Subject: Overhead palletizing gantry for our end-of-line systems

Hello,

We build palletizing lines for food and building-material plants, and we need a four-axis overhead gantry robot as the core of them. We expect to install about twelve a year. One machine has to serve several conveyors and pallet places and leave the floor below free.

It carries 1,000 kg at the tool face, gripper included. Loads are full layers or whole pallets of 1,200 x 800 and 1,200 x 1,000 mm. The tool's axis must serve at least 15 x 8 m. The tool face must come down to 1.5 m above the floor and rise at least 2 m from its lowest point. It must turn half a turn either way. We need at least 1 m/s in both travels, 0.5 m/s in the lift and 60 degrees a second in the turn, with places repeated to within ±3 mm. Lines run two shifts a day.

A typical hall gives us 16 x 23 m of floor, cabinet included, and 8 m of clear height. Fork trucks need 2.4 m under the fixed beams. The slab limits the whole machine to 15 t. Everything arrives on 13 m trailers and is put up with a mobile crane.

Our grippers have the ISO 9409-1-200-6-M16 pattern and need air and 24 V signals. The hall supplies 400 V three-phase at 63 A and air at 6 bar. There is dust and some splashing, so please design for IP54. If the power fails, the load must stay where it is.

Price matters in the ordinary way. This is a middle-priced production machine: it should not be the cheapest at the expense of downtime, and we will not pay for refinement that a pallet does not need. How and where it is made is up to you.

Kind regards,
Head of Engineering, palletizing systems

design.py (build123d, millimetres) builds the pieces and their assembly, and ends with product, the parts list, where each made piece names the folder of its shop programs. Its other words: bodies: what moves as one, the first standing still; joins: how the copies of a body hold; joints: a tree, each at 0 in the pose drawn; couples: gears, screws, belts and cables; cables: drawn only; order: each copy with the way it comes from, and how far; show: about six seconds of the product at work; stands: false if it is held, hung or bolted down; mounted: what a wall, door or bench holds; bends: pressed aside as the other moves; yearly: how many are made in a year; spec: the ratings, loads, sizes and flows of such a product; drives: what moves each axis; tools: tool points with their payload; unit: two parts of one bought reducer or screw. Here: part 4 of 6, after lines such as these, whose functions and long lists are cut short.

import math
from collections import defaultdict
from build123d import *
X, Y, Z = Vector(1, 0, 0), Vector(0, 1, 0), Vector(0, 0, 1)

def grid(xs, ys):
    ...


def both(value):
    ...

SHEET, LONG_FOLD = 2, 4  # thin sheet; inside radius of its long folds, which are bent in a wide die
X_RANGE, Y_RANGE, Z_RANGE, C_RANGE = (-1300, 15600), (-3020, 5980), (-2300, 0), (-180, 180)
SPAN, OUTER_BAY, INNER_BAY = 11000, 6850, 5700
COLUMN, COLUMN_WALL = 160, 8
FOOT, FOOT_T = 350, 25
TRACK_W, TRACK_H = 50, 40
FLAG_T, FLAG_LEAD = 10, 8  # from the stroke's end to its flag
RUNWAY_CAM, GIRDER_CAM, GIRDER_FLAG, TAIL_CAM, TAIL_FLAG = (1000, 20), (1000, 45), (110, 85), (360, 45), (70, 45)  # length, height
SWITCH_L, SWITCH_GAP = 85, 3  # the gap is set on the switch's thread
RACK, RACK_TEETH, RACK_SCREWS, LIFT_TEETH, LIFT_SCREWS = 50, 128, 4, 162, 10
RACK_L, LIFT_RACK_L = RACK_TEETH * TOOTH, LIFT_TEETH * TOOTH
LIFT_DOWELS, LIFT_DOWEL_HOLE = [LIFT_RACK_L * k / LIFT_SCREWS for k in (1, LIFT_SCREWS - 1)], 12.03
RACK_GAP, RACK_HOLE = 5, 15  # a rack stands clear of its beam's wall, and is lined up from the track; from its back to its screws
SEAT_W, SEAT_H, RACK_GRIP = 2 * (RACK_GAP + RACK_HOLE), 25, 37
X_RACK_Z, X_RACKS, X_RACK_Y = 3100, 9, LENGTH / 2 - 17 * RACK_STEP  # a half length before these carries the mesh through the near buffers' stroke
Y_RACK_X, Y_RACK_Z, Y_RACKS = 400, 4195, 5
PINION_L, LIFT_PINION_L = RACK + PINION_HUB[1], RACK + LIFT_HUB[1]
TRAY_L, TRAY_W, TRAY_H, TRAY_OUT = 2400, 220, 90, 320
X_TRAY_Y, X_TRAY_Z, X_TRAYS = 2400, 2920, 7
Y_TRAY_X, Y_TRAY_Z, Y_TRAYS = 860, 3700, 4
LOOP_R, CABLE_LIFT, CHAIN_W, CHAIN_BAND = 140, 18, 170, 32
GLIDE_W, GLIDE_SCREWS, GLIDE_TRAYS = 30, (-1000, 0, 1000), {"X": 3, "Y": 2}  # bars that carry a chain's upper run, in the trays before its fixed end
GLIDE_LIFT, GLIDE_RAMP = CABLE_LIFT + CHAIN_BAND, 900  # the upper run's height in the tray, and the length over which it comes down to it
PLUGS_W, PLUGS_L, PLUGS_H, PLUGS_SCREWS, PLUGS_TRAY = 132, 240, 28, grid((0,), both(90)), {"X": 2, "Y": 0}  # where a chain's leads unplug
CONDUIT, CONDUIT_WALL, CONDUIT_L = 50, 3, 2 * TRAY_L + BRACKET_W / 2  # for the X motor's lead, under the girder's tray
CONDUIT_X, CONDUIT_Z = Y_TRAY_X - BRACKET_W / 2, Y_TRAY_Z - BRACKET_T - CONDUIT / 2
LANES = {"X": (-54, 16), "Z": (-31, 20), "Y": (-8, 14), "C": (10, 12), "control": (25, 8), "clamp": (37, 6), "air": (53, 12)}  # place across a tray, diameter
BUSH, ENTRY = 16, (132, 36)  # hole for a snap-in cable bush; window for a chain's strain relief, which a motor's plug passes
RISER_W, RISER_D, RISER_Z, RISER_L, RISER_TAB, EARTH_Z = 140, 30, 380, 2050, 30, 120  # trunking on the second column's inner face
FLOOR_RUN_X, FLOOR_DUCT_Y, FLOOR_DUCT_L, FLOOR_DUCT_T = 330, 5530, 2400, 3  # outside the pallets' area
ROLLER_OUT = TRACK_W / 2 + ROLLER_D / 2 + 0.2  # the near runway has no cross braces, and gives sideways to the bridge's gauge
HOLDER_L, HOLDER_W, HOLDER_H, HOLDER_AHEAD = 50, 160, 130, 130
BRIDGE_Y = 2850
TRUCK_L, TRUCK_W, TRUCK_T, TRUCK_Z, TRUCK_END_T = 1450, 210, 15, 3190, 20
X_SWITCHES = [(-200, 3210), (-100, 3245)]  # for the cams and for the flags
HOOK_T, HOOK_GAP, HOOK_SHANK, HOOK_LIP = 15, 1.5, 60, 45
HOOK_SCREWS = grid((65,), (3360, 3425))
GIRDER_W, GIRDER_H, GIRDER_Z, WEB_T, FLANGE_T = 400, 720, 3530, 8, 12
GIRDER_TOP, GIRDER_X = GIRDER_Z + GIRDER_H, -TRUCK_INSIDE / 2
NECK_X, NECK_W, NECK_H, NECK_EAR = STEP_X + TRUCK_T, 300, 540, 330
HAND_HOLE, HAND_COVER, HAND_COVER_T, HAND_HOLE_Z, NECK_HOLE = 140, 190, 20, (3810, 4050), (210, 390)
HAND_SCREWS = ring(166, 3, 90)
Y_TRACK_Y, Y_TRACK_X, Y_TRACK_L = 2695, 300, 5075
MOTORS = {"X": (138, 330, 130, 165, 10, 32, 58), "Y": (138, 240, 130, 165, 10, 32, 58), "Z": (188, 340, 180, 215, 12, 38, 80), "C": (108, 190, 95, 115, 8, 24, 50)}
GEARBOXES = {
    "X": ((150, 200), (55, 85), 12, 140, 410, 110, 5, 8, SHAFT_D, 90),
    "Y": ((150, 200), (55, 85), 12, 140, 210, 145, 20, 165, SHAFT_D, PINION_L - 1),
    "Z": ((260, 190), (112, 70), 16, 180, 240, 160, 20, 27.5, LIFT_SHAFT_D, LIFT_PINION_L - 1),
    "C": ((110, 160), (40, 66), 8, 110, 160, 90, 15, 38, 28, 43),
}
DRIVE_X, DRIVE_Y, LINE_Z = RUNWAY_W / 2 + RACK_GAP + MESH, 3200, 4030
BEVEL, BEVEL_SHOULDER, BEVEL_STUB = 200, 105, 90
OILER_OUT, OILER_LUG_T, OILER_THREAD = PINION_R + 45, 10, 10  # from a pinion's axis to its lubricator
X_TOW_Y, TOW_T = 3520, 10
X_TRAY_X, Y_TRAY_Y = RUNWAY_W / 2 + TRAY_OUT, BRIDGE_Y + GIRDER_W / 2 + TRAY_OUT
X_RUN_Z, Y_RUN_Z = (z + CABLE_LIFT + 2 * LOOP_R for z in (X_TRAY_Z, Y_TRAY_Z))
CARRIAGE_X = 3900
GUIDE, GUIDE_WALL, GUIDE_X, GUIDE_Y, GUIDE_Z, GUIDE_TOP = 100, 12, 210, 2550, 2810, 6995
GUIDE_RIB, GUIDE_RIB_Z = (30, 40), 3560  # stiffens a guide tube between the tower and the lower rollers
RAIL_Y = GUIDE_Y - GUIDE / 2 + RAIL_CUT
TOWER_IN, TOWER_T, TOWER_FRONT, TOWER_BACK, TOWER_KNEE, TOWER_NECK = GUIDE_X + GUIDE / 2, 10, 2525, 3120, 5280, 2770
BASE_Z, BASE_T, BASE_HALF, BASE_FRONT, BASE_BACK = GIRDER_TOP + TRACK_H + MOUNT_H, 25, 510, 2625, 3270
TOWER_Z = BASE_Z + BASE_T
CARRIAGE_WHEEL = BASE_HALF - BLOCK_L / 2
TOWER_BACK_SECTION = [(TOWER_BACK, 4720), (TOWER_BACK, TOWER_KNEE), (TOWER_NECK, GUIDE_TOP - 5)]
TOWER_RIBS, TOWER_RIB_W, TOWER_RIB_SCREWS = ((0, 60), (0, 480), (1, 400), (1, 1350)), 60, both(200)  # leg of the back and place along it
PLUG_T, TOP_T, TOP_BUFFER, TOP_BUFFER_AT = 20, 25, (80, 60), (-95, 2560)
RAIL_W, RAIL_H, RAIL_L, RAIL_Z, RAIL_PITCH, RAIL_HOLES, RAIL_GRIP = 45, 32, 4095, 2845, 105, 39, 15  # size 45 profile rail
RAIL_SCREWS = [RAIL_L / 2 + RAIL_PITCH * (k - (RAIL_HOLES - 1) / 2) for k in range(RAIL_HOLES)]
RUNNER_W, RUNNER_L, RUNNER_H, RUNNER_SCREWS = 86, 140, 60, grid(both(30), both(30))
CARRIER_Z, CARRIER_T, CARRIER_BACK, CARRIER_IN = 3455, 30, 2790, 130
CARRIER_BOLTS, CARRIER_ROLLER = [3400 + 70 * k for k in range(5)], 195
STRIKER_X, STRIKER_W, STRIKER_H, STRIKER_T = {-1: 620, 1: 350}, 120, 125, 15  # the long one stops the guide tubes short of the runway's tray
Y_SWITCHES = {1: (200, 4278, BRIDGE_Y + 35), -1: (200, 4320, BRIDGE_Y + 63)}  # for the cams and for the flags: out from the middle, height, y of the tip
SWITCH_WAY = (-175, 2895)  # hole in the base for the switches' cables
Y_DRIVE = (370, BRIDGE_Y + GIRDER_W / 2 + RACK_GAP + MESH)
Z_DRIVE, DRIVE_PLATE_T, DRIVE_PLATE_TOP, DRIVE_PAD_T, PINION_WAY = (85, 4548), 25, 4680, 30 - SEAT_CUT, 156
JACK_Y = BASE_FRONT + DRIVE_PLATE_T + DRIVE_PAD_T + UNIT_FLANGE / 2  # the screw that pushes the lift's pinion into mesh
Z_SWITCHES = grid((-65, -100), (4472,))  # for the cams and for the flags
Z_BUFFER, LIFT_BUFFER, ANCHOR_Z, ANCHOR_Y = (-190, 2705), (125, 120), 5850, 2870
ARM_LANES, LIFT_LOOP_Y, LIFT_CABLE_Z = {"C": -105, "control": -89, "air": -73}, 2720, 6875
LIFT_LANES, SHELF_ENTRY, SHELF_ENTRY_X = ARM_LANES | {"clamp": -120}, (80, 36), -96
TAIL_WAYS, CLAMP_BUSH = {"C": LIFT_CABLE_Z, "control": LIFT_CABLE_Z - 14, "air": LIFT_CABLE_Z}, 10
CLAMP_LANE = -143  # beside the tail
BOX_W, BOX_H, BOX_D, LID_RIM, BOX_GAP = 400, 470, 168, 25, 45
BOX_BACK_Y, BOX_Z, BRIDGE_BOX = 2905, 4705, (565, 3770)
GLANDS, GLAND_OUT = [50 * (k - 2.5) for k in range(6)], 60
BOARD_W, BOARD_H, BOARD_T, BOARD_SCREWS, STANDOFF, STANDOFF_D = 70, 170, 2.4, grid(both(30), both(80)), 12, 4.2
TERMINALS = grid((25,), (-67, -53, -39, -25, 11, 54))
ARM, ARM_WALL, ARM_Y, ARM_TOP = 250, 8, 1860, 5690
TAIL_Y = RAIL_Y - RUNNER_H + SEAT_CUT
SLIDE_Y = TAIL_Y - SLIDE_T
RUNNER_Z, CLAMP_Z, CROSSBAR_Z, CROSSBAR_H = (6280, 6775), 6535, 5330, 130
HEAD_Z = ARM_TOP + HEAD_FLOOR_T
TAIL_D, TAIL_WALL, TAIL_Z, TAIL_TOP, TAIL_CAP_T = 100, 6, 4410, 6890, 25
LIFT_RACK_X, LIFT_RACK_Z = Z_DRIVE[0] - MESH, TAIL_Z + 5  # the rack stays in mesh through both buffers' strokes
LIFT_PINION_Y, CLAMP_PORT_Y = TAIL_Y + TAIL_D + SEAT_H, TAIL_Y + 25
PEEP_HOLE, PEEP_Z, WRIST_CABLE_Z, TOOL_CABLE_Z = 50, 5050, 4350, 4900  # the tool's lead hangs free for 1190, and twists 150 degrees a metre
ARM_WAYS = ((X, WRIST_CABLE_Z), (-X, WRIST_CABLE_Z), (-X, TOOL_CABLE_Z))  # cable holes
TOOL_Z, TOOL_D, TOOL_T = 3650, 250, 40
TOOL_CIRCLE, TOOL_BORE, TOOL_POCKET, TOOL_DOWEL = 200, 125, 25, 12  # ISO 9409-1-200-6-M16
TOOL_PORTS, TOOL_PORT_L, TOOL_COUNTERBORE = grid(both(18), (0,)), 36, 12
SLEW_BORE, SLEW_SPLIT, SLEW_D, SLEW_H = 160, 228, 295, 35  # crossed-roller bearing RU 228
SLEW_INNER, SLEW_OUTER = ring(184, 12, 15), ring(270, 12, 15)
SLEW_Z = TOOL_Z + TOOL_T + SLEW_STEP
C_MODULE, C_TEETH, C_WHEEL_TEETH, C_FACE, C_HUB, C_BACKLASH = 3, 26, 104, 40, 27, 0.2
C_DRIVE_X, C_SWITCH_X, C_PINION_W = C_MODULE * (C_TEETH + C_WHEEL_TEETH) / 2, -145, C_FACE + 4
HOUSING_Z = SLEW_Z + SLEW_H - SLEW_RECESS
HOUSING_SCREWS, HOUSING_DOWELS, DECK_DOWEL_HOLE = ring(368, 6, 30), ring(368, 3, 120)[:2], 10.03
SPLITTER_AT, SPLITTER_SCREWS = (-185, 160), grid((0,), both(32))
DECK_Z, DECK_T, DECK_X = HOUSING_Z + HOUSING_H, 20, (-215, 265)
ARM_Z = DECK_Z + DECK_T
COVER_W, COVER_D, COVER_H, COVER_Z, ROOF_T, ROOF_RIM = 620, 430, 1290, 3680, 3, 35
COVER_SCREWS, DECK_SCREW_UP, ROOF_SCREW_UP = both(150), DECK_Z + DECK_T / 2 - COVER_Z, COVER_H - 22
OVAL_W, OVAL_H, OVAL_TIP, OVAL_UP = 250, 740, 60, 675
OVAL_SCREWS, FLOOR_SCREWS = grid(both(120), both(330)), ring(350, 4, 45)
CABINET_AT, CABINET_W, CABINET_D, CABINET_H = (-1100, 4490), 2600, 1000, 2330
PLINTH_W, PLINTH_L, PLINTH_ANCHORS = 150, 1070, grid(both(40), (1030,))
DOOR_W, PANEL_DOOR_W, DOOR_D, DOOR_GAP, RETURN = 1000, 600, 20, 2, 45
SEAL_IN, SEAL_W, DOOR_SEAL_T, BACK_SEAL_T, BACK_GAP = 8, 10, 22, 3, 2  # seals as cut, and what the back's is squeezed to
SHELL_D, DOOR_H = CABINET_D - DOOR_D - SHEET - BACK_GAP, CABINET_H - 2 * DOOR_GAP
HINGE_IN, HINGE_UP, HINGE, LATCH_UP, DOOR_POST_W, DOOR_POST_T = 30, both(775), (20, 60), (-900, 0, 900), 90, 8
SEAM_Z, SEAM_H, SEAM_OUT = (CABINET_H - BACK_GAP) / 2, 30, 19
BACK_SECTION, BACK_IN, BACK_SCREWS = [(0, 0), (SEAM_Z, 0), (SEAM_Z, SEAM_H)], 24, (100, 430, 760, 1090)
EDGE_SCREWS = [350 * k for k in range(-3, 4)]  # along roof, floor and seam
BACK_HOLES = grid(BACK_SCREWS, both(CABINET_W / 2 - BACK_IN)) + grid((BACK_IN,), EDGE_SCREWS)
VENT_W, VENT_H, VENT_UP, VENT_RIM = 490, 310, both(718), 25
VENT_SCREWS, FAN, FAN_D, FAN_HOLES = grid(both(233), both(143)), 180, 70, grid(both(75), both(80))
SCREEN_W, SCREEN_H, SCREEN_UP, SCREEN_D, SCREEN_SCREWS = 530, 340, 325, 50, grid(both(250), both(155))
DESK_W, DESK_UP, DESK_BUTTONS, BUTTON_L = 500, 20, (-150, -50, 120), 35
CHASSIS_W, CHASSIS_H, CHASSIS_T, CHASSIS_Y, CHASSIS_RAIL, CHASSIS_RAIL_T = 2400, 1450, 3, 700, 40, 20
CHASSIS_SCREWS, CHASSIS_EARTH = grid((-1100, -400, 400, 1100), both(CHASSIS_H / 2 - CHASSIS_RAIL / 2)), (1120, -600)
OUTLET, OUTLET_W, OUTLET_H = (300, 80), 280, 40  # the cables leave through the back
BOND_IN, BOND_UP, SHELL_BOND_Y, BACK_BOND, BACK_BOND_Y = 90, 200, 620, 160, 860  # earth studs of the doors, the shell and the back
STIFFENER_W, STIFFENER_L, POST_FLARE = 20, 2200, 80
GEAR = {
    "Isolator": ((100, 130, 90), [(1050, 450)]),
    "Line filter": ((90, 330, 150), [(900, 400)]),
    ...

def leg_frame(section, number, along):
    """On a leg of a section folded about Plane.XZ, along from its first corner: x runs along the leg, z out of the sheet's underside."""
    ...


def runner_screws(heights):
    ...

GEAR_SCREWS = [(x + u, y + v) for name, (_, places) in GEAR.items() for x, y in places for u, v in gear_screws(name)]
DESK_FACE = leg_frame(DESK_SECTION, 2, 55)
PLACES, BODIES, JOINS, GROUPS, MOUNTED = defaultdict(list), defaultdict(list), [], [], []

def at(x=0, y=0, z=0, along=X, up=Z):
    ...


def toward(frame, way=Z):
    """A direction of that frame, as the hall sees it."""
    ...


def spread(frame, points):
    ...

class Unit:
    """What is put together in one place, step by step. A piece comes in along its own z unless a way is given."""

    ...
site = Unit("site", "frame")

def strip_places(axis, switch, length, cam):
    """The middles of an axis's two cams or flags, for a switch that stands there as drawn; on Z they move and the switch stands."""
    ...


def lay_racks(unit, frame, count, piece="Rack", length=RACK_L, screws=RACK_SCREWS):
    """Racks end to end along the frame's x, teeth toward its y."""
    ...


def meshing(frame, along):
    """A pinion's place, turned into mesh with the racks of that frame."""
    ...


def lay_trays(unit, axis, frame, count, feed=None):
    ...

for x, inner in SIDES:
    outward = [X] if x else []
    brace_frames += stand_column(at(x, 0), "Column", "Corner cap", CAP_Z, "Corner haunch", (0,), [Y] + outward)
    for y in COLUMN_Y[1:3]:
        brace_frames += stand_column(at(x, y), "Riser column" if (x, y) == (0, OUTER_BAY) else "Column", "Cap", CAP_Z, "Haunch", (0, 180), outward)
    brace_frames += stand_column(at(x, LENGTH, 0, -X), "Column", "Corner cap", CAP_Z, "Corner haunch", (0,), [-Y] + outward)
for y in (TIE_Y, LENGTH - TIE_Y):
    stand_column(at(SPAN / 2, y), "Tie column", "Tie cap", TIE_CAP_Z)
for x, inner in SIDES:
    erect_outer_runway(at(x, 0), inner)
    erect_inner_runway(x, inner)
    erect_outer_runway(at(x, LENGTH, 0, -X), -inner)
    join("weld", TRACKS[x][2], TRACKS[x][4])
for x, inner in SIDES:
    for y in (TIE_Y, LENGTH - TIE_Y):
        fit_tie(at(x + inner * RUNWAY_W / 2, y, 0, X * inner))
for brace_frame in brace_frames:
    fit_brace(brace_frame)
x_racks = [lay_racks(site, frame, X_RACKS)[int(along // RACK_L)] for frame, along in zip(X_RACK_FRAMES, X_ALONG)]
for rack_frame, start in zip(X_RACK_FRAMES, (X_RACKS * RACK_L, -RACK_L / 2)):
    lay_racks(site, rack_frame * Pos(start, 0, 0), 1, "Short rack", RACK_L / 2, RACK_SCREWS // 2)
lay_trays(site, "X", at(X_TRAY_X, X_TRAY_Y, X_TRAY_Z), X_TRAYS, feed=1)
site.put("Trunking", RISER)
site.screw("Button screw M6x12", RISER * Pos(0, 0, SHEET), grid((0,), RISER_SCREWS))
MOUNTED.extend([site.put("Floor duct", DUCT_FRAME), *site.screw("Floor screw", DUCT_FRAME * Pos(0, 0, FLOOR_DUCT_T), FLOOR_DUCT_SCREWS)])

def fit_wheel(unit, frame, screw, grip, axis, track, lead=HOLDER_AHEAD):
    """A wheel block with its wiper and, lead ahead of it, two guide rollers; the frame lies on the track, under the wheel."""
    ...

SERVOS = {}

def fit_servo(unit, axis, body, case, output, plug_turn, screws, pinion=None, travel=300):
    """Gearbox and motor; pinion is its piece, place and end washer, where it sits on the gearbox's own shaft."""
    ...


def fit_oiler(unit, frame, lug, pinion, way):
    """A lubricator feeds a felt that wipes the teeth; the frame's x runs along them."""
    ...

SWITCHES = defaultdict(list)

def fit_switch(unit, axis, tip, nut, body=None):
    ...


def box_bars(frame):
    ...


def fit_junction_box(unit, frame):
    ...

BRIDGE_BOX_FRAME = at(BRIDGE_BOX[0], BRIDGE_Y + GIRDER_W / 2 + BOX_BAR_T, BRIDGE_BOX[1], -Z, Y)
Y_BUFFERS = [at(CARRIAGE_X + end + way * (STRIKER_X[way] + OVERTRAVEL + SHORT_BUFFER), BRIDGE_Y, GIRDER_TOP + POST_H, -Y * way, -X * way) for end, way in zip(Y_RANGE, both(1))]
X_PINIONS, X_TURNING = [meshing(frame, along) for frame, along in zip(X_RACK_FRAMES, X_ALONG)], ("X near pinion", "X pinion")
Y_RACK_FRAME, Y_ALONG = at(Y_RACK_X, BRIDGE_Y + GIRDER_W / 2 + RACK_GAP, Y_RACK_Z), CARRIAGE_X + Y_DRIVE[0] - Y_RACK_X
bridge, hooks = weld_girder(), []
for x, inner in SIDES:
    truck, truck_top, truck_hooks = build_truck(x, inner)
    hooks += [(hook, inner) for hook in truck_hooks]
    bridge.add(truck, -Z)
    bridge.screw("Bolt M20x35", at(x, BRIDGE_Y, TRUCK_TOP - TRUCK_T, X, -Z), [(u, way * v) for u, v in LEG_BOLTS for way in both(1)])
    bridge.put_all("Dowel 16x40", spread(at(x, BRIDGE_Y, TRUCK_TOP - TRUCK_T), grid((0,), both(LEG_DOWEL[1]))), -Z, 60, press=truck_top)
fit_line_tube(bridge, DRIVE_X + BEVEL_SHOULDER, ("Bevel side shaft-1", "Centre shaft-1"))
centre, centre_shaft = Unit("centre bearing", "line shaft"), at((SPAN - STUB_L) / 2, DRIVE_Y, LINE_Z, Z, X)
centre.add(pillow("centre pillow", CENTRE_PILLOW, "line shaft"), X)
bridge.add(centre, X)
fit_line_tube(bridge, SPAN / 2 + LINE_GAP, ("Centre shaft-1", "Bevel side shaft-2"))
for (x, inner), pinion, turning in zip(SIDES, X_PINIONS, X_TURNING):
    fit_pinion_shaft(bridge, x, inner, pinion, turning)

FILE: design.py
fit_servo(bridge, "X", "bridge", at(SPAN - DRIVE_X, DRIVE_Y, LINE_Z + BEVEL / 2), X_PINIONS[1] * Pos(0, 0, LINE_Z + BEVEL / 2 - X_RACK_Z), 90, ("Screw M10x35", "Screw M12x40"))
fit_junction_box(bridge, BRIDGE_BOX_FRAME)
lay_trays(bridge, "Y", at(Y_TRAY_X, Y_TRAY_Y, Y_TRAY_Z, -Y), Y_TRAYS)
for k, way in enumerate((-X, X)):
    bridge.put("Conduit bush", at(CONDUIT_X + 2 * k * CONDUIT_L, Y_TRAY_Y + LANES["X"][0], CONDUIT_Z, Y, way), travel=30, press=f"Conduit-{k + 1}")
for buffer in Y_BUFFERS:
    bridge.put("Short buffer", buffer)
hand_holes = [at(GIRDER_X - TRUCK_T, BRIDGE_Y, z, -Y, -X) for z in HAND_HOLE_Z]
for hole in hand_holes + [at(NECK_X + NECK_HOLE[0], BRIDGE_Y + GIRDER_W / 2 - NECK_W, GIRDER_Z + NECK_HOLE[1], X, -Y)]:
    bridge.put("Hand hole cover", hole)
    bridge.screw("Screw M8x30", hole * Pos(0, 0, HAND_COVER_T), HAND_SCREWS)
    bridge.put("Breather", hole * Pos(0, 0, HAND_COVER_T))
site.add(bridge, Z, 600)
for hook, inner in hooks:
    site.put("Hook", hook, X * inner, 60, body="bridge")
    outer = hook * Pos(0, 0, HOOK_T) if (hook.position.Y < BRIDGE_Y) == (inner > 0) else hook * at(0, 0, 0, X, -Z)
    site.put_all("Screw M12x30", [outer * Pos(u, v * toward(outer, Y).Z) for u, v in HOOK_SCREWS], travel=300, body="bridge")

# ---------------------------------------------------------------- Carriage
MIDDLE = Pos(CARRIAGE_X, 0, 0)
TOWER_BOX_FRAME = MIDDLE * at(-TOWER_IN - TOWER_T - BOX_GAP - BOX_W / 2, BOX_BACK_Y, BOX_Z, X, -Y)
TOWER_BACK_FRAME = MIDDLE * at(0, 0, 0, Y)
Z_DRIVE_FACE = MIDDLE * at(Z_DRIVE[0], BASE_FRONT + DRIVE_PLATE_T + DRIVE_PAD_T, Z_DRIVE[1], X, Y)
RAILS = [MIDDLE * at(x, RAIL_Y, 0, -X) for x in both(GUIDE_X)]


def cheek(way):
    """A side plate's place, lapping a guide tube."""
    return MIDDLE * at(way * (TOWER_IN + TOWER_T / 2) - TOWER_T / 2, 0, 0, Y, X)


def weld_tower():
    unit = Unit("carriage", "carriage")
    base = unit.put("Tower base", MIDDLE * Pos(0, 0, BASE_Z))
    sides = unit.put_all("Tower side", [cheek(way) for way in both(1)], Z, weld=base)
    wall = unit.put("Drive plate", MIDDLE * at(0, BASE_FRONT + DRIVE_PLATE_T, 0, X, -Y), weld=[base, sides[1]])
    unit.put("Drive pad", Z_DRIVE_FACE * Pos(0, 0, -DRIVE_PAD_T), weld=wall)
    unit.put("Lift oiler lug", MIDDLE * Pos(Z_DRIVE[0], LIFT_PINION_Y + RACK / 2, Z_DRIVE[1] + OILER_OUT - OILER_LUG_T), -Y, weld=wall)
    unit.put("Cable shelf", MIDDLE * Pos(0, 0, ANCHOR_Z - TOWER_T), -Y, 400, weld=sides)
    for number, along in TOWER_RIBS:
        unit.put("Tower rib", TOWER_BACK_FRAME * Location(leg_frame(TOWER_BACK_SECTION, number, along).offset(-SHEET - TOWER_T)), weld=sides)
    for way, gusset in zip(both(1), ("Long striker gusset", "Striker gusset")):
        striker = unit.put("Striker", MIDDLE * at(way * (STRIKER_X[way] - STRIKER_T), BRIDGE_Y, 0, Y * way, X * way), weld=base)
        unit.put(gusset, MIDDLE * at(0, BRIDGE_Y + way * TOWER_T / 2, 0, X * way, -Y * way), -Z, weld=[base, striker])
    unit.put("Carriage tow arm", MIDDLE * at(Y_DRIVE[0] - OILER_OUT, 0, 0, Y, X), -Z, weld=base)
    unit.put_all("Box bar", box_bars(TOWER_BOX_FRAME), -X, weld=sides[0])
    for rail, piece, tower_side in zip(RAILS, ("Left guide tube", "Right guide tube"), sides):
        foot = at(rail.position.X, GUIDE_Y, GUIDE_Z)
        tube = unit.put(piece, foot, -Y, weld=tower_side)
        unit.put("Tube plug", foot, -Z, weld=tube)
        unit.put("Tube plug", foot * Pos(0, 0, GUIDE_TOP - GUIDE_Z - PLUG_T), weld=tube)
        unit.put("Guide rib", foot * Pos(0, (GUIDE + GUIDE_RIB[1]) / 2, GUIDE_RIB_Z - GUIDE_Z), -Z, weld=[tube, base])
    return unit


def build_carrier():
    unit, studs = Unit("lower carrier", "carriage"), grid(both(CARRIER_ROLLER), both(ROLLER_OUT))
    bar = unit.put("Keeper bar", MIDDLE * at(0, Y_TRACK_Y + CARRIER_T / 2, 0, X, -Y))
    for way in both(1):
        pad = unit.put("Carrier pad", MIDDLE * Pos(way * CARRIER_ROLLER, Y_TRACK_Y, CARRIER_Z), weld=bar)
        unit.put("Carrier cheek", cheek(way), Z, weld=[pad, bar])
    unit.screw("Guide roller", MIDDLE * at(0, Y_TRACK_Y, CARRIER_Z + CARRIER_T), studs)
    unit.screw("Roller nut", MIDDLE * at(0, Y_TRACK_Y, CARRIER_Z, X, -Z), studs, 30)
    return unit


carriage = weld_tower()
carriage.put("Strain relief", MIDDLE * at(Y_DRIVE[0] - OILER_OUT + TOW_T, Y_TRAY_Y, Y_RUN_Z, Y, X), travel=30, snap="Carriage tow arm-1")
carriage.put("Shelf strain relief", MIDDLE * Pos(SHELF_ENTRY_X, ANCHOR_Y, ANCHOR_Z), travel=30, snap="Cable shelf-1")
for way, (out, z, tip) in sorted(Y_SWITCHES.items()):
    fit_switch(carriage, "Y", MIDDLE * at(way * out, tip, z, X, -Y), tip - BRIDGE_Y + TOWER_T / 2)
for way in both(1):
    fit_wheel(carriage, MIDDLE * at(way * CARRIAGE_WHEEL, Y_TRACK_Y, GIRDER_TOP + TRACK_H, X * way), "Screw M12x45", BASE_T, "Y", "Girder track-1", -HOLDER_AHEAD)
Z_SWITCH_TIP = TAIL_Y + TAIL_D + TAIL_FLAG[1] + SWITCH_GAP
for x, z in Z_SWITCHES:
    fit_switch(carriage, "Z", MIDDLE * at(x, Z_SWITCH_TIP, z, X, Y), BASE_FRONT + DRIVE_PLATE_T - Z_SWITCH_TIP)
carriage.put("Lift buffer", MIDDLE * Pos(*Z_BUFFER, TOWER_Z))
fit_oiler(carriage, MIDDLE * at(Y_DRIVE[0] - OILER_OUT, Y_DRIVE[1], Y_RACK_Z + RACK / 2, Z, -X), "Carriage tow arm-1", "Pinion-3", X)
fit_oiler(carriage, MIDDLE * at(Z_DRIVE[0], LIFT_PINION_Y + RACK / 2, Z_DRIVE[1] + OILER_OUT, Y), "Lift oiler lug-1", "Lift pinion-1", -Y)
for rail in RAILS:
    carriage.put("Rail", rail * Pos(0, 0, RAIL_Z), -Y)
    carriage.screw("Screw M12x30", rail * at(0, RAIL_GRIP, RAIL_Z, Z, Y), grid(RAIL_SCREWS, (0,)))
fit_junction_box(carriage, TOWER_BOX_FRAME)

# ---------------------------------------------------------------- Arm and wrist
WRIST = MIDDLE * Pos(0, ARM_Y, 0)
LIFT_RACK_FRAME = MIDDLE * at(LIFT_RACK_X, LIFT_PINION_Y, LIFT_RACK_Z, Z, Y)


def weld_arm():
    unit = Unit("arm", "arm")
    tube = unit.put("Arm tube", WRIST * Pos(0, 0, ARM_Z))
    roof, rim = Unit("cover roof", "arm"), SHEET + ROOF_T
    sheet = roof.put("Cover roof", WRIST * at(0, 0, COVER_Z + COVER_H, X, -Z), weld=tube)
    for way in (X, -X, Y, -Y):
        inside = WRIST * at(way.X * (COVER_W / 2 - rim), way.Y * (COVER_D / 2 - rim), COVER_Z + ROOF_SCREW_UP, Z.cross(way), -way)
        roof.screw("Clinch nut M5", inside, grid(COVER_SCREWS, (0,)), 20, press=sheet)
    unit.add(roof, Z, 900)
    unit.put("Wrist deck", WRIST * Pos(0, 0, DECK_Z), -Z, weld=tube)
    floor = unit.put("Head floor", WRIST * Pos(0, 0, ARM_TOP), weld=tube)
    sides = unit.put_all("Head side", [MIDDLE * at(x, 0, 0, Y, X) for x in (-ARM / 2, ARM / 2 - ARM_WALL)], Z, weld=floor)
    unit.put("Head underside", MIDDLE * at(0, 0, 0, Y), Y, 500, weld=sides)
    slide = unit.put("Slide plate", MIDDLE * at(0, TAIL_Y, 0, X, -Y), Y, weld=sides)
    unit.put("Head front", MIDDLE * at(0, 0, 0, Y), -Y, weld=[*sides, floor, slide])
    tail = unit.put("Tail", MIDDLE * Pos(0, TAIL_Y + TAIL_D / 2, TAIL_Z), Y, weld=slide)
    unit.put("Crossbar", MIDDLE * at(0, TAIL_Y, CROSSBAR_Z, X, -Y), weld=tail)
    unit.put("Lift rack seat", MIDDLE * Pos(LIFT_RACK_X + RACK_HOLE, LIFT_PINION_Y - SEAT_H / 2, LIFT_RACK_Z), Y, weld=tail)
    unit.put("Tail cap", MIDDLE * Pos(0, 0, TAIL_TOP), weld=tail)
    for piece, (length, _), (x, z) in zip(("Tail cam", "Tail flag"), (TAIL_CAM, TAIL_FLAG), Z_SWITCHES):
        middles = strip_places("Z", z, length, piece == "Tail cam")
        unit.put_all(piece, [MIDDLE * at(x + FLAG_T / 2, TAIL_Y + TAIL_D, middle, Z, -X) for middle in middles], Y, weld=tail)
    return unit


def build_wrist():
    unit, bearing, under = Unit("wrist", "flange"), WRIST * Pos(0, 0, SLEW_Z), WRIST * at(0, 0, TOOL_Z, X, -Z)
    housing = unit.put("Wrist housing", WRIST * Pos(0, 0, HOUSING_Z), body="arm")
    unit.step([unit.copy("Wrist bearing outer ring", bearing, "arm"), unit.copy("Wrist bearing inner ring", bearing)], -Z)
    unit.screw("Screw M10x50", bearing * at(0, 0, 0, X, -Z), SLEW_OUTER, body="arm")
    unit.put("Wrist wheel", bearing * Pos(0, 0, SLEW_H))
    unit.put("Tool flange", WRIST * Pos(0, 0, TOOL_Z), -Z)
    unit.screw("Screw M10x80", under * Pos(0, 0, -TOOL_COUNTERBORE), SLEW_INNER, 110)
    unit.put("Screw M10x16", bearing * Pos(C_SWITCH_X, 0, SLEW_H + C_HUB + C_FACE))  # its head is the wrist's zero mark
    for piece, port in zip(("Tool socket", "Air coupling"), TOOL_PORTS):
        unit.screw(piece, under * Pos(0, 0, -TOOL_POCKET), [port])  # with its lead on, which is drawn up the arm as the wrist goes on
    unit.screw("Dowel 10x30", WRIST * Pos(0, 0, DECK_Z - 18), HOUSING_DOWELS, body="arm", press=housing)
    return unit


def fit_cover(unit):
    cover, frame = Unit("wrist cover", "arm"), WRIST * at(0, -COVER_D / 2, COVER_Z + COVER_H / 2, -X, Y)
    outside, centre = frame * at(0, 0, 0, -X, -Z), OVAL_UP - COVER_H / 2
    unit.put("Cover floor", WRIST * at(0, 0, HOUSING_Z, X, -Z))
    unit.screw("Button screw M6x12", WRIST * at(0, 0, HOUSING_Z - SHEET, X, -Z), FLOOR_SCREWS)
    grille = cover.put("Oval grille", frame * Pos(0, centre, SHEET))
    cover.screw("Clinch nut M5", frame * Pos(0, centre, SHEET + ROOF_T), OVAL_SCREWS, 20, press=grille)
    cover.put("Wrist cover", frame, toward(outside), 500)
    cover.screw("Button screw M5x10", outside * Pos(0, centre, 0), OVAL_SCREWS)
    unit.add(cover, -Y, 500)
    back = WRIST * at(0, COVER_D / 2, COVER_Z, X, -Y)
    unit.put("Cover back", back, Y)
    for way in both(1):
        heights = (COVER_Z + DECK_SCREW_UP, COVER_Z + ROOF_SCREW_UP)
        unit.put_all("Button screw M5x10", [WRIST * at(u, way * COVER_D / 2, z, X, Y * way) for u in COVER_SCREWS for z in heights], travel=20)
        unit.put_all("Button screw M5x10", [WRIST * at(way * COVER_W / 2, u, heights[1], Y, X * way) for u in COVER_SCREWS], travel=20)


arm = weld_arm()
for name, x in ARM_LANES.items():
    arm.put("Cable sleeve", MIDDLE * at(x, TAIL_Y + TAIL_D, TAIL_WAYS[name], X, Y), snap="Tail-1")
for way in (X, -X):
    arm.put(f"Cable bush {CLAMP_BUSH}", MIDDLE * at(way.X * ARM / 2, CLAMP_PORT_Y, CLAMP_Z, Y, way), travel=30, snap="Tail-1")
for way, z in ARM_WAYS:
    arm.put(f"Cable bush {BUSH}", WRIST * at(way.X * ARM / 2, 0, z, Y, way), travel=30, snap="Arm tube-1")
lift_rack = lay_racks(arm, LIFT_RACK_FRAME, 1, "Lift rack", LIFT_RACK_L, LIFT_SCREWS)
arm.screw("Dowel 12x60", LIFT_RACK_FRAME * Pos(0, 0, -20), grid(LIFT_DOWELS, (RACK_HOLE,)), 80, press=lift_rack)
arm.put_all("Runner", [rail * Pos(0, 0, z) for rail in RAILS for z in (CROSSBAR_Z, *RUNNER_Z)], Y)
arm.put_all("Rail clamp", [rail * Pos(0, 0, CLAMP_Z) for rail in RAILS], Y)
arm.screw("Screw M10x35", MIDDLE * at(0, SLIDE_Y, 0, X, -Y), runner_screws((CROSSBAR_Z, *RUNNER_Z, CLAMP_Z)))
arm.add(build_wrist(), -Z)
for half in (HOUSING_SCREWS[:3], HOUSING_SCREWS[3:]):
    arm.screw("Screw M12x40", WRIST * Pos(0, 0, ARM_Z), half)
C_PINION = WRIST * Pos(C_DRIVE_X, 0, ARM_Z - GEARBOXES["C"][7] - C_PINION_W) * Rot(0, 0, 180 / C_TEETH)
fit_servo(arm, "C", "arm", WRIST * Pos(C_DRIVE_X, 0, ARM_Z), C_PINION * Pos(0, 0, C_PINION_W + GEARBOXES["C"][7]), 90, ("Screw M8x35", "Screw M8x35"),
          ("Wrist pinion", C_PINION, "Small end washer"))
C_SWITCH_TIP = SLEW_Z + SLEW_H + C_HUB + C_FACE + 10 + SWITCH_GAP
fit_switch(arm, "C", WRIST * Pos(C_SWITCH_X, 0, C_SWITCH_TIP), ARM_Z - C_SWITCH_TIP)
SPLITTER = WRIST * Pos(*SPLITTER_AT, ARM_Z)
arm.put("Signal splitter", SPLITTER)
arm.screw("Screw M5x12", SPLITTER * Pos(0, 0, 4), SPLITTER_SCREWS)
fit_cover(arm)
arm.put("Peep plug", WRIST * at(-ARM / 2, 0, PEEP_Z, Y, -X), snap="Arm tube-1")
carriage.add(arm, Z, 3400)  # while the carriage lies on the floor
site.add(carriage, Z, 400)  # high enough to come in over the girder from its front
site.add(build_carrier(), -Z, 1000)
for way in both(1):
    site.put_all("Bolt M16x25", [MIDDLE * at(way * (TOWER_IN + TOWER_T), GUIDE_Y, z, Y, X * way) for z in CARRIER_BOLTS], travel=40, body="carriage")

tower_top = Unit("tower top", "carriage")
tower_top.put("Tower top", MIDDLE * Pos(0, 0, GUIDE_TOP))
tower_top.put("Top buffer", MIDDLE * at(*TOP_BUFFER_AT, GUIDE_TOP, X, -Z))
site.add(tower_top, Z)
site.body = "carriage"
site.screw("Bolt M20x45", MIDDLE * Pos(0, GUIDE_Y, GUIDE_TOP + TOP_T), grid(both(GUIDE_X), (0,)))
Z_PINION, Y_PINION = meshing(LIFT_RACK_FRAME, Z_DRIVE[1] - LIFT_RACK_Z), meshing(Y_RACK_FRAME, Y_ALONG)
fit_servo(site, "Z", "carriage", Z_DRIVE_FACE, Z_PINION * Pos(0, 0, LIFT_PINION_L + GEARBOXES["Z"][7]), -90,
          ("Screw M12x40", "Screw M16x45"), ("Lift pinion", Z_PINION, "End washer"), 800)
jack, tip = Unit("jack screw", "carriage"), MIDDLE * at(Z_DRIVE[0] + GEARBOXES["Z"][0][0] / 2, JACK_Y, Z_DRIVE[1], Y, X)
jack.put("Bolt M12x70", tip * Pos(0, 0, 70))
jack.put("Nut M12", MIDDLE * at(TOWER_IN + TOWER_T, JACK_Y, Z_DRIVE[1], Y, X), -X, 80)
site.add(jack, X, 80)
fit_servo(site, "Y", "carriage", MIDDLE * Pos(*Y_DRIVE, TOWER_Z), Y_PINION * Pos(0, 0, PINION_L + GEARBOXES["Y"][7]), 90, ("Screw M10x35", "Screw M12x40"),
          ("Pinion", Y_PINION, "End washer"), 400)
site.put("Tower back", TOWER_BACK_FRAME, Y)
for number, along in TOWER_RIBS:
    site.screw("Button screw M6x12", TOWER_BACK_FRAME * Location(leg_frame(TOWER_BACK_SECTION, number, along)), grid((0,), TOWER_RIB_SCREWS), 20)

# ---------------------------------------------------------------- Cabinet
CABINET = at(*CABINET_AT, FOOT_T, -Y)
PLINTH = [CABINET * Pos(x, DOOR_D, -FOOT_T) for x in (PLINTH_W / 2, CABINET_W / 2, CABINET_W - PLINTH_W / 2)]
CHASSIS = CABINET * at(CABINET_W / 2, CHASSIS_Y, CABINET_H / 2, X, -Y)
PANEL_DOOR = CABINET * at(PANEL_DOOR_W / 2, 0, CABINET_H / 2, X, Y)
VENT_DOORS = [CABINET * at(PANEL_DOOR_W + DOOR_W * (k + 0.5), 0, CABINET_H / 2, X * way, Y) for k, way in enumerate((1, -1))]
DESK = CABINET * at(PANEL_DOOR_W / 2, 0, CABINET_H / 2 + DESK_UP, -Y)
FANS, OUTLET_FILTERS = ([door * Pos(0, up * toward(door, Y).Z, 0) for door in VENT_DOORS] for up in VENT_UP)
DOORS = [("Vent door", VENT_DOORS[1], DOOR_W, SHEET), ("Panel door", PANEL_DOOR, PANEL_DOOR_W, SHEET), ("Vent door", VENT_DOORS[0], DOOR_W, DOOR_POST_T)]
SHELL_STUD = CABINET * at(CABINET_W - SHEET, SHELL_BOND_Y, BOND_UP, Y, -X)
BACK_STUD = CABINET * at(CABINET_W - SHEET, BACK_BOND_Y, CABINET_H / 2, Y, -X)
BACK_BONDS = [CABINET * at(CABINET_W - BACK_BOND, CABINET_D - SHEET, CABINET_H / 2 + up, X, -Y) for up in both(BACK_BOND)]


def door_bond(frame, width, behind):
    """The earth tabs on a door and on its jamb."""
    low = (BOND_UP - CABINET_H / 2) * toward(frame, Y).Z
    return spread(frame, [(BOND_IN - width / 2, low, SHEET), (HINGE_IN - width / 2, low, DOOR_D + behind)])


DOOR_BONDS = [door_bond(*door[1:]) for door in DOORS]


def hang_door(unit, piece, frame, width, behind):
    """behind: how thick the post or side is that its hinges are screwed through."""
    door, hinges, outside = Unit(f"door {len(PLACES['Hinge']) // 2 + 1}", "frame"), grid((HINGE_IN - width / 2,), HINGE_UP), frame * at(0, 0, 0, X, -Z)
    leaf, latches = door.put(piece, frame), grid((width / 2 - HINGE_IN,), LATCH_UP)
    door.put_all("Hinge", spread(frame, hinges), weld=leaf)
    door.put("Earth tab", door_bond(frame, width, behind)[0], weld=leaf)
    door.put("Door stiffener", frame * at(latches[0][0], -STIFFENER_L / 2, (SHEET + DOOR_D) / 2, X, Y), toward(frame), weld=leaf)
    if piece == "Panel door":
        desk = door.put("Desk", DESK, toward(outside), weld=leaf)
        door.put_all("Desk end", [DESK * at(0, y, 0, X, -Y) for y in (-DESK_W / 2, DESK_W / 2 + SHEET)], toward(outside), weld=[leaf, desk])
        for button, along in zip(("Start button", "Reset button", "Stop button"), DESK_BUTTONS):
            door.put(button, DESK * Location(DESK_FACE) * Pos(0, along), travel=45, snap=desk)
        door.put("Operator panel", outside * Pos(0, SCREEN_UP))
        door.screw("Screw M5x12", frame * Pos(0, -SCREEN_UP, SHEET), SCREEN_SCREWS)
    else:
        for up in VENT_UP:
            door.screw("Clinch nut M4", frame * Pos(0, -up, SHEET), VENT_SCREWS, 20, press=leaf)
            door.put("Vent grille", outside * Pos(0, up))
            door.screw("Button screw M4x8", outside * Pos(0, up, SHEET), VENT_SCREWS)
        for insert, places in (("Fan", FANS), ("Outlet filter", OUTLET_FILTERS)):
            door.put(insert, places[VENT_DOORS.index(frame)])
            door.screw("Button screw M4x8", places[VENT_DOORS.index(frame)] * at(0, 0, -SHEET, X, -Z), FAN_HOLES)
    door.put(f"{piece} seal", frame * Pos(0, 0, SHEET), glue=leaf)
    unit.add(door, toward(outside))
    unit.screw("Button screw M6x16", frame * Pos(0, 0, DOOR_D + behind), hinges)
    unit.steps[-1] = {"put": unit.steps[-1]["put"], "path": [list(toward(frame, Z * 60)), list(toward(frame, Z * CABINET_D + X * 150))]}  # through the open back
    unit.screw("Latch", outside, latches, 200)


def build_cabinet():
    unit, back, middle = Unit("cabinet", "frame"), toward(CABINET, Y), CABINET_H / 2
    floor = unit.put("Cabinet roof", CABINET * at(CABINET_W / 2, DOOR_D, 0, Y))
    MOUNTED.extend(unit.put_all("Plinth bar", PLINTH, -Z, weld=floor))
    sides, heights = [], [middle + way * (middle - z) for z in BACK_SCREWS for way in both(1)]
    for x, way in ((0, 1), (CABINET_W, -1)):
        wall = Unit(f"cabinet side {len(sides) + 1}", "frame")
        sides.append(wall.put("Cabinet side", CABINET * at(x, DOOR_D, middle, Y, X * way), weld=floor))
        wall.screw("Clinch nut M4", CABINET * at(x + way * BACK_IN, DOOR_D + SHELL_D - SHEET, 0, X, -Y), grid((0,), heights), 20, press=sides[-1])
        unit.add(wall, toward(CABINET, -X * way))
    unit.put_all("Chassis rail", [CABINET * at(SHEET, CHASSIS_Y - CHASSIS_RAIL_T / 2, middle + v, -Z, X) for _, v in CHASSIS_SCREWS[:2]], Z, CABINET_H, weld=sides)
    roof = unit.put("Cabinet roof", CABINET * at(CABINET_W / 2, DOOR_D, CABINET_H, Y, -Z), Z, weld=sides)
    posts = unit.put_all("Door post", [CABINET * at(PANEL_DOOR_W + DOOR_W * k, DOOR_D + DOOR_POST_T, middle, X, -Y) for k in (0, 1)], weld=[floor, roof])
    for sheet, z in ((floor, BACK_IN), (roof, CABINET_H - BACK_IN)):
        unit.screw("Clinch nut M4", CABINET * at(CABINET_W / 2, DOOR_D + SHELL_D - SHEET, z, X, -Y), grid(EDGE_SCREWS, (0,)), 20, press=sheet)
    chassis = Unit("chassis", "frame")
    sheet = chassis.put("Chassis", CHASSIS * Pos(0, 0, -CHASSIS_T))
    for nut, places in (("Clinch nut M5", GEAR_SCREWS), ("Clinch nut M6", [CHASSIS_EARTH])):
        chassis.put_all(nut, [CHASSIS * at(*place, -CHASSIS_T, X, -Z) for place in places], travel=20, press=sheet)
    for name, (_, places) in GEAR.items():
        chassis.put_all(name, spread(CHASSIS, places))
    chassis.screw("Screw M5x12", CHASSIS * Pos(0, 0, 3), GEAR_SCREWS)
    chassis.screw("Earth stud", CHASSIS, [CHASSIS_EARTH])
    unit.put_all("Earth tab", [SHELL_STUD, BACK_STUD], weld=sides[1])
    for (_, tab), jamb in zip(DOOR_BONDS, (sides[1], sides[0], posts[0])):
        unit.put("Earth tab", tab, travel=30, weld=jamb)
    for door in DOORS:
        hang_door(unit, *door)
    unit.add(chassis, back, 700)
    unit.screw("Button screw M8x16", CHASSIS * at(0, 0, -CHASSIS_T, X, -Z), CHASSIS_SCREWS)
    unit.put("Back seal", CABINET * at(CABINET_W / 2, DOOR_D + SHELL_D, middle, X, Y), glue=[*sides, floor, roof])
    seam = CABINET * at(CABINET_W / 2, CABINET_D - SHEET, SEAM_Z)
    for piece, z, way, bond in zip(("Outlet back", "Cabinet back"), (0, CABINET_H), (Z, -Z), BACK_BONDS):
        half, panel = CABINET * at(CABINET_W / 2, CABINET_D - SHEET, z, way, Y), Unit(piece.lower(), "frame")
        sheet = panel.put(piece, half)
        panel.put("Earth tab", bond, weld=sheet)
        if not z:
            panel.put("Seam seal", seam * Pos(0, 2 * SHEET, 0), glue=sheet)
        unit.add(panel, back, 200)
        unit.screw("Button screw M4x10", half * Pos(0, 0, SHEET), BACK_HOLES)
    unit.screw("Button screw M4x10", seam * Pos(0, SEAM_OUT, BACK_GAP + SHEET), grid(EDGE_SCREWS, (0,)), 20)
    unit.screw("Nut M4", seam * at(0, SEAM_OUT, -SHEET, X, -Z), grid(EDGE_SCREWS, (0,)), 20)
    unit.put("Cable entry", CABINET * at(OUTLET[0], CABINET_D, OUTLET[1], X, Y), travel=30, snap="Outlet back-1")
    return unit


site.add(build_cabinet(), -X)
for bar in PLINTH:
    MOUNTED.extend(site.screw("Anchor", bar * Pos(0, 0, FOOT_T), PLINTH_ANCHORS, 300, body="frame"))
COLUMN_EARTH = at(COLUMN / 2, OUTER_BAY, EARTH_Z, Y, X)

site.put("Earth stud", COLUMN_EARTH, body="frame")


# ================================================================ Cables
def lead(d, *legs, finish="black rubber"):
    """A cable laid along corner points, each leg a body and its points; it rounds each corner at four diameters, or as far as the legs allow."""
    corners = [(body, Vector(point)) for body, points in legs for point in points]
    ways = [(b - a).normalized() for (_, a), (_, b) in zip(corners, corners[1:])]
    room = [(b - a).length / (1 + (0 < k < len(ways) - 1)) - 0.5 for k, ((_, a), (_, b)) in enumerate(zip(corners, corners[1:]))]
    through = [(*corners[0], ways[0])]
    for k, (body, corner) in enumerate(corners[1:-1]):
        back = min(4 * d * math.tan(math.radians(ways[k].get_angle(ways[k + 1])) / 2), room[k], room[k + 1])
        through += [(body, corner - ways[k] * back, ways[k]), (body, corner + ways[k + 1] * back, ways[k + 1])][back < 0.01:]
    through.append((*corners[-1], ways[-1]))
    return {"d": d, "finish": finish, "through": [[body, [round(v, 1) for v in point], [round(v, 4) for v in way]] for body, point, way in through]}


def points(frame, *places):
    return [(frame * Pos(*place)).position for place in places]


def rolled(frame):
    """The bend of a chain, from its lower run over to where its upper run glides; the frame lies where the lower run ends, with x along it."""
    reach = LOOP_R * math.tan(math.pi / 8)
    bend = [(reach, 0, 0), (LOOP_R, 0, LOOP_R - reach), (LOOP_R, 0, LOOP_R + reach), (reach, 0, 2 * LOOP_R), (-SPARE, 0, 2 * LOOP_R)]
    return points(frame, *bend, (-GLIDE_RAMP, 0, GLIDE_LIFT - CABLE_LIFT))


def towed(frame):
    """From where a chain's upper run glides, up to its tow arm, on which the frame lies."""
    return points(frame, (GLIDE_RAMP, 0, GLIDE_LIFT - CABLE_LIFT - 2 * LOOP_R), (SPARE, 0, 0), (0, 0, 0))


# ---------------------------------------------------------------- Gliding energy chains, each fixed where its glide bars end
X_TOW, Y_TOW = X_TOW_Y + TOW_T, CARRIAGE_X + Y_DRIVE[0] - OILER_OUT + TOW_T
X_FIXED, Y_FIXED = X_TRAY_Y + GLIDE_TRAYS["X"] * TRAY_L + 20, Y_TRAY_X + GLIDE_TRAYS["Y"] * TRAY_L + 20
SPARE = 120  # of each run, at the stroke's end


def x_chain(lane):
    return [("frame", rolled(at(X_TRAY_X + lane, X_TOW + X_RANGE[1] / 2 + SPARE, X_TRAY_Z + CABLE_LIFT, Y))), ("bridge", towed(at(X_TRAY_X + lane, X_TOW, X_RUN_Z, Y)))]


def y_chain(lane):
    return [("bridge", rolled(at(Y_TOW + Y_RANGE[1] / 2 + SPARE, Y_TRAY_Y + lane, Y_TRAY_Z + CABLE_LIFT))), ("carriage", towed(at(Y_TOW, Y_TRAY_Y + lane, Y_RUN_Z)))]


def z_loop(name):
    """Up the back of the tower, down through the shelf, and up again to the arm's tail; the ties under the tail's cap are left off"""
    x, low = LIFT_LANES[name], ANCHOR_Z - 165
    tower = points(MIDDLE, (x, ANCHOR_Y + 90, ANCHOR_Z + 80), (x, ANCHOR_Y, ANCHOR_Z + 80), (x, ANCHOR_Y, low), (x, LIFT_LOOP_Y, low))
    return [("carriage", tower), ("arm", points(MIDDLE, (x, LIFT_LOOP_Y, TAIL_WAYS.get(name, LIFT_CABLE_Z))))]


CHAINS = [lead(CHAIN_BAND, ("frame", [(X_TRAY_X + lane, X_FIXED, X_TRAY_Z + CABLE_LIFT)]), *x_chain(lane), finish="black plastic") for lane in both(CHAIN_W / 2)]
CHAINS += [lead(CHAIN_BAND, ("bridge", [(Y_FIXED, Y_TRAY_Y + lane, Y_TRAY_Z + CABLE_LIFT)]), *y_chain(lane), finish="black plastic") for lane in both(CHAIN_W / 2)]

# ---------------------------------------------------------------- From the cabinet to each axis
CABINET_BACK_X, OUTLET_Y, OUTLET_Z = CABINET_AT[0] + CABINET_D, CABINET_AT[1] - OUTLET[0], FOOT_T + OUTLET[1]


def terminal(name, way, shift=0, depth=25, number=0):
    """On the top (1), the bottom (-1) or the front (0) of a unit on the chassis."""
    (_, h, d), places = GEAR[name]
    return (places[number][0] + shift, places[number][1] + way * h / 2, depth if way else d)


def to_outlet(start, lane, depth):
    """Down to the cabinet's floor and along it."""
    floor = OUTLET[1] - CABINET_H / 2
    ahead = [(*start[:2], depth)] if start[2] != depth else []
    return points(CHASSIS, start, *ahead, (start[0], floor, depth), (OUTLET[0] + lane - CABINET_W / 2, floor, depth))


def over_floor(lane, d, up):
    """Out of the cabinet, through the floor duct, and up before the second column."""
    x, y = FLOOR_RUN_X + lane, OUTLET_Y - lane
    return [(CABINET_BACK_X + 90, y, OUTLET_Z), (CABINET_BACK_X + 250, y, d / 2), (x, y, d / 2), (x, OUTER_BAY + lane, d / 2), (x, OUTER_BAY + lane, up)]


def at_plugs(axis, name, end):
    """Where a lead meets the plugs before a chain: -1 on the cabinet's side, 1 on the chain's."""
    along, lane = (PLUGS_TRAY[axis] + 0.5) * TRAY_L + end * PLUGS_L / 2, LANES[name][0]
    if axis == "X":
        return ("frame", [(X_TRAY_X + lane, X_TRAY_Y + along, X_TRAY_Z + CABLE_LIFT)])
    return ("bridge", [(Y_TRAY_X + along, Y_TRAY_Y + lane, Y_TRAY_Z + CABLE_LIFT)])


def from_cabinet(name, unit, way=-1, shift=0, number=0):
    (lane, d), low, high, riser = LANES[name], RISER_Z - 130, RISER_Z + RISER_L + 130, (COLUMN + RISER_D) / 2 + 1
    depth, y, x = 110 - lane, OUTER_BAY + lane, X_TRAY_X + lane
    column = [(riser, y, low), (riser, y, high), (x, y, high), (x, y, X_TRAY_Z + CABLE_LIFT)]
    return [("frame", to_outlet(terminal(unit, way, shift, depth, number), lane, depth) + over_floor(lane, d, low) + column), at_plugs("X", name, -1)]


def to_bridge(name):
    lane = LANES[name][0]
    return [at_plugs("X", name, 1), *x_chain(lane), ("bridge", [(X_TRAY_X + lane, Y_TRAY_Y + lane, X_RUN_Z)])]


def into_tray(name, x=None):
    return ("bridge", [(x or X_TRAY_X + LANES[name][0], Y_TRAY_Y + LANES[name][0], Y_TRAY_Z + CABLE_LIFT)])


def to_carriage(name):
    return [at_plugs("Y", name, 1), *y_chain(LANES[name][0])]


def feeders():
    """Each lead from the cabinet to the X chain's plugs, and those that go straight on from there to the Y chain's."""
    sources = {"X": ("Travel drive",), "Y": ("Travel drive", -1, 0, 1), "Z": ("Lift drive",), "C": ("Wrist drive",), "control": ("Terminal strip", 0),
               "clamp": ("Terminal strip", 0, 60), "air": ("Air service unit",)}
    runs = [(name, from_cabinet(name, *source)) for name, source in sources.items()]
    runs += [(name, [*to_bridge(name), into_tray(name), at_plugs("Y", name, -1)]) for name in ("Y", "Z", "C", "clamp", "air")]
    return [lead(LANES[name][1], *run, finish="blue plastic" if name == "air" else "black rubber") for name, run in runs]


def to_arm(name):
    x, y, z = LIFT_LANES[name], Y_TRAY_Y + LANES[name][0], TOWER_Z + 150
    return [*to_carriage(name), ("carriage", points(MIDDLE, (x, y, Y_RUN_Z), (x, y, z), (x, ANCHOR_Y + 90, z))), *z_loop(name)]


def down_arm(name, x, y):
    return ("arm", points(MIDDLE, (ARM_LANES[name], SLIDE_Y - 50, TAIL_WAYS[name]), (x, ARM_Y + y, HEAD_Z + 95)))


def into_motor(axis, reach):
    body, _, plug = SERVOS[axis]
    return (body, points(plug, (reach, 0, 0), (0, 0, 0)))


def motor_cables():
    (x_lane, x_d), (y_lane, y_d), (z_lane, z_d), (_, c_d) = (LANES[axis] for axis in "XYZC")
    far, hoop = SPAN - DRIVE_X, SERVOS["Z"][2].position.Z + 100
    x_end = [(x, Y_TRAY_Y + x_lane, CONDUIT_Z) for x in (X_TRAY_X + x_lane, far - 200)] + [(far, SERVOS["X"][2].position.Y + 100, CONDUIT_Z + 150)]
    y_end = points(MIDDLE, *[(x, Y_TRAY_Y + y_lane, z) for x, z in ((170, Y_RUN_Z), (170, TOWER_Z + 50), (Y_DRIVE[0], TOWER_Z + 240))])
    z_end = points(MIDDLE, *[(Z_DRIVE[0], Y_TRAY_Y + z_lane, z) for z in (Y_RUN_Z, hoop)])
    c_end = points(WRIST, (65, 0, WRIST_CABLE_Z), (C_DRIVE_X, 0, WRIST_CABLE_Z), (C_DRIVE_X, MOTORS["C"][0] / 2 + 95, WRIST_CABLE_Z))
    runs = {
        x_d: [*to_bridge("X"), ("bridge", x_end), into_motor("X", 100)],
        y_d: [*to_carriage("Y"), ("carriage", y_end), into_motor("Y", 100)],
        z_d: [*to_carriage("Z"), ("carriage", z_end), into_motor("Z", 100)],
        c_d: [*to_arm("C"), down_arm("C", 45, -45), ("arm", c_end), into_motor("C", 60)],
    }
    return [lead(d, *run) for d, run in runs.items()]


# ---------------------------------------------------------------- Signals, rail clamps and air
def gland(body, number, reach):
    """From a terminal of that body's board out through its gland."""
    box, (x, y), z = {"bridge": BRIDGE_BOX_FRAME, "carriage": TOWER_BOX_FRAME}[body], TERMINALS[number], STANDOFF + BOARD_T + 4
    return points(box, (x, y, z), (BOARD_W, y, z), (BOX_W / 2 - 60, GLANDS[number], GLAND_OUT), (BOX_W / 2 + reach, GLANDS[number], GLAND_OUT))


def square(start, *moves):
    """Points from start on; each move sets the coordinates that it names."""
    path = list(start)
    for move in moves:
        path.append(Vector(*(move.get(name, value) for name, value in zip("xyz", Vector(path[-1])))))
    return path


def switch_cable(axis, number, body, start, *moves):
    """The moves lead to a point beside the switch's axis."""
    return lead(5, (body, square(start, *moves) + points(SWITCHES[axis][number], (0, 0, 22), (0, 0, 0))))


def signal_cables():
    (lane, d), cables = LANES["control"], []
    box_in, box_out, tower_in, tower_out = gland("bridge", 5, 85), gland("bridge", 4, 85), gland("carriage", 4, 115), gland("carriage", 5, 85)
    y, wall, ports = Y_TRAY_Y + lane, CARRIAGE_X + SWITCH_WAY[0], points(SPLITTER, *grid((0,), (18, 0, -18)))
    ports = [port + Z * 25 for port in ports]
    cables.append(lead(d, *to_bridge("control"), ("bridge", [(X_TRAY_X + lane, y, box_in[-1].Z), *box_in[::-1]])))
    rise = [(tower_in[-1].X, *place) for place in ((y, Y_RUN_Z), (y, BOX_Z - 15), (TOWER_BACK - 70, BOX_Z - 15), (TOWER_BACK - 170, tower_in[-1].Z))]
    cables.append(lead(d, ("bridge", square(box_out, {"x": Y_TRAY_X - 160, "y": y})), into_tray("control", Y_TRAY_X - 160), at_plugs("Y", "control", -1)))
    cables.append(lead(d, *to_carriage("control"), ("carriage", rise + tower_in[::-1])))
    up = square(tower_out, {"y": ANCHOR_Y + 55}, {"x": CARRIAGE_X + ARM_LANES["control"]}, {"y": ANCHOR_Y + 90, "z": TOWER_KNEE})
    wrist = points(WRIST, (-70, 0, WRIST_CABLE_Z), (SPLITTER_AT[0], 0, WRIST_CABLE_Z)) + [ports[0] + Z * 300, ports[0]]
    cables.append(lead(d, ("carriage", up), *z_loop("control"), down_arm("control", -45, 45), ("arm", wrist)))
    socket = CARRIAGE_X + TOOL_PORTS[0][0]
    cables.append(lead(6, ("arm", square([ports[1]], {"z": TOOL_CABLE_Z}, {"y": ARM_Y}, {"x": socket})), ("flange", [(socket, ARM_Y, TOOL_Z + TOOL_POCKET + TOOL_PORT_L)])))
    cables.append(switch_cable("C", 0, "arm", [ports[2]], {"z": SWITCHES["C"][0].position.Z + 22}))
    for number, (u, z) in enumerate(X_SWITCHES):
        cables.append(switch_cable("X", number, "bridge", gland("bridge", 2 + number, 130 - 20 * number), {"x": DRIVE_X + 45}, {"y": BRIDGE_Y + u}, {"z": z + 100}))
    for number, way in enumerate(both(1)):
        start, plug = gland("carriage", 2 + number, wall + 7 * way - gland("carriage", 0, 0)[-1].X), (SWITCHES["Y"][number] * Pos(0, 0, 22)).position
        cables.append(switch_cable("Y", number, "carriage", start, {"y": SWITCH_WAY[1]}, {"z": BASE_Z - 35}, {"x": CARRIAGE_X + 60 * way}, {"y": plug.Y}, {"z": plug.Z}))
    for number, (x, z) in enumerate(Z_SWITCHES):
        cables.append(switch_cable("Z", number, "carriage", gland("carriage", number, 85), {"y": BRIDGE_Y - 50 - 25 * number}, {"z": z}, {"x": CARRIAGE_X + x}))
    return cables


def clamp_and_air_lines():
    x, face, d, port = LIFT_LANES["clamp"], GUIDE_X - RUNNER_W / 2, LANES["clamp"][1], TOOL_PORTS[1][0]
    feed = points(MIDDLE, (x, GUIDE_Y + 70, LIFT_CABLE_Z), (CLAMP_LANE, GUIDE_Y + 20, LIFT_CABLE_Z), (CLAMP_LANE, CLAMP_PORT_Y, LIFT_CABLE_Z),
                  (CLAMP_LANE, CLAMP_PORT_Y, CLAMP_Z + 50), (-face, CLAMP_PORT_Y, CLAMP_Z + 50))
    hose = [("arm", points(WRIST, (port, 0, ARM_TOP - 100))), ("flange", points(WRIST, (port, 0, TOOL_Z + TOOL_POCKET + TOOL_PORT_L)))]
    return [lead(d, *to_arm("clamp"), ("arm", feed)), lead(d, ("arm", points(MIDDLE, *[(u, CLAMP_PORT_Y, CLAMP_Z) for u in both(face)]))),
            lead(LANES["air"][1], *to_arm("air"), down_arm("air", 0, 0), *hose, finish="blue plastic")]


# ---------------------------------------------------------------- In the cabinet
# Diameter, depth from the chassis, the height at which it runs across, and its two ends: unit, top or bottom, shift, copy
DUCT = GEAR["Wiring duct"][1][0][1]
WIRES = [
    (16, 45, 640, ("Isolator", 1), ("Line filter", 1)),
    (16, 70, DUCT, ("Line filter", -1), ("Contactor", -1)),
    (16, 70, 600, ("Contactor", 1, 10), ("Contactor", 1, -10, 1)),
    (16, 70, DUCT, ("Contactor", -1, 0, 1), ("Supply module", 1, 50)),
    (12, 45, DUCT, ("Supply module", 1, -50), ("Brake resistor", 1)),
    (8, 25, DUCT, ("Isolator", -1), ("Control supply", -1, 10)),
    (8, 25, DUCT, ("Control supply", -1, -10), ("Terminal strip", 1, 150)),
    (8, 14, DUCT, ("Terminal strip", 1, 100), ("Safety controller", -1, -10)),
    (8, 25, DUCT, ("Terminal strip", 1, -50), ("Industrial PC", -1)),
    (6, 14, DUCT, ("Safety controller", -1, 10), ("Contactor", -1, 0, 1)),
    (6, 56, DUCT, ("Safety controller", -1), ("Contactor", -1)),
    (6, 36, DUCT, ("Industrial PC", -1, 100), ("Wrist drive", 1)),
    (6, 25, -230, ("Terminal strip", -1, 180), ("Air service unit", 1)),
    (8, 30, DUCT - 25, ("Terminal strip", 1, 50), ("Supply module", 1)),  # 24 V for the drives' logic and the brakes
    (8, 26, DUCT + 25, ("Terminal strip", 1), ("Safety controller", -1, -10)),  # the switches' six cores
    (6, 26, DUCT + 12, ("Safety controller", -1, 10), ("Terminal strip", 1, -100)),  # the rail clamps' output
    (6, 44, DUCT + 25, ("Industrial PC", -1, 50), ("Safety controller", -1)),
]
DRIVE_ROW = [("Supply module", 0), ("Lift drive", 0), ("Travel drive", 0), ("Travel drive", 1), ("Wrist drive", 0)]
WIRES += [(d, depth, -10, (a, 1, -10, m), (b, 1, 10, n)) for d, depth in ((10, 160), (8, 140), (6, 120)) for (a, m), (b, n) in zip(DRIVE_ROW, DRIVE_ROW[1:])]  # link, 24 V, bus
WIRES += [(7, 66 + 12 * (k // 2), DUCT - 12 - 10 * k, ("Safety controller", -1, 10 - 20 * (k % 2)), (drive, 1, 0, n)) for k, (drive, n) in enumerate(DRIVE_ROW[1:])]  # torque off and brake, two channels each


def chassis_wire(d, depth, across, *ends):
    start, end = (terminal(name, way, (*rest, 0)[0], depth, (*rest, 0, 0)[1]) for name, way, *rest in ends)
    return lead(d, ("frame", points(CHASSIS, start, (start[0], across, depth), (end[0], across, depth), end)))


def door_wire(number, start, unit, shift):
    """From the back of something in a door to the front of a unit."""
    end, across = terminal(unit, 0, shift), 320 + 12 * number
    return lead(5, ("frame", square(start, {"x": CHASSIS.position.X - across}) + points(CHASSIS, (*end[:2], across), end)))
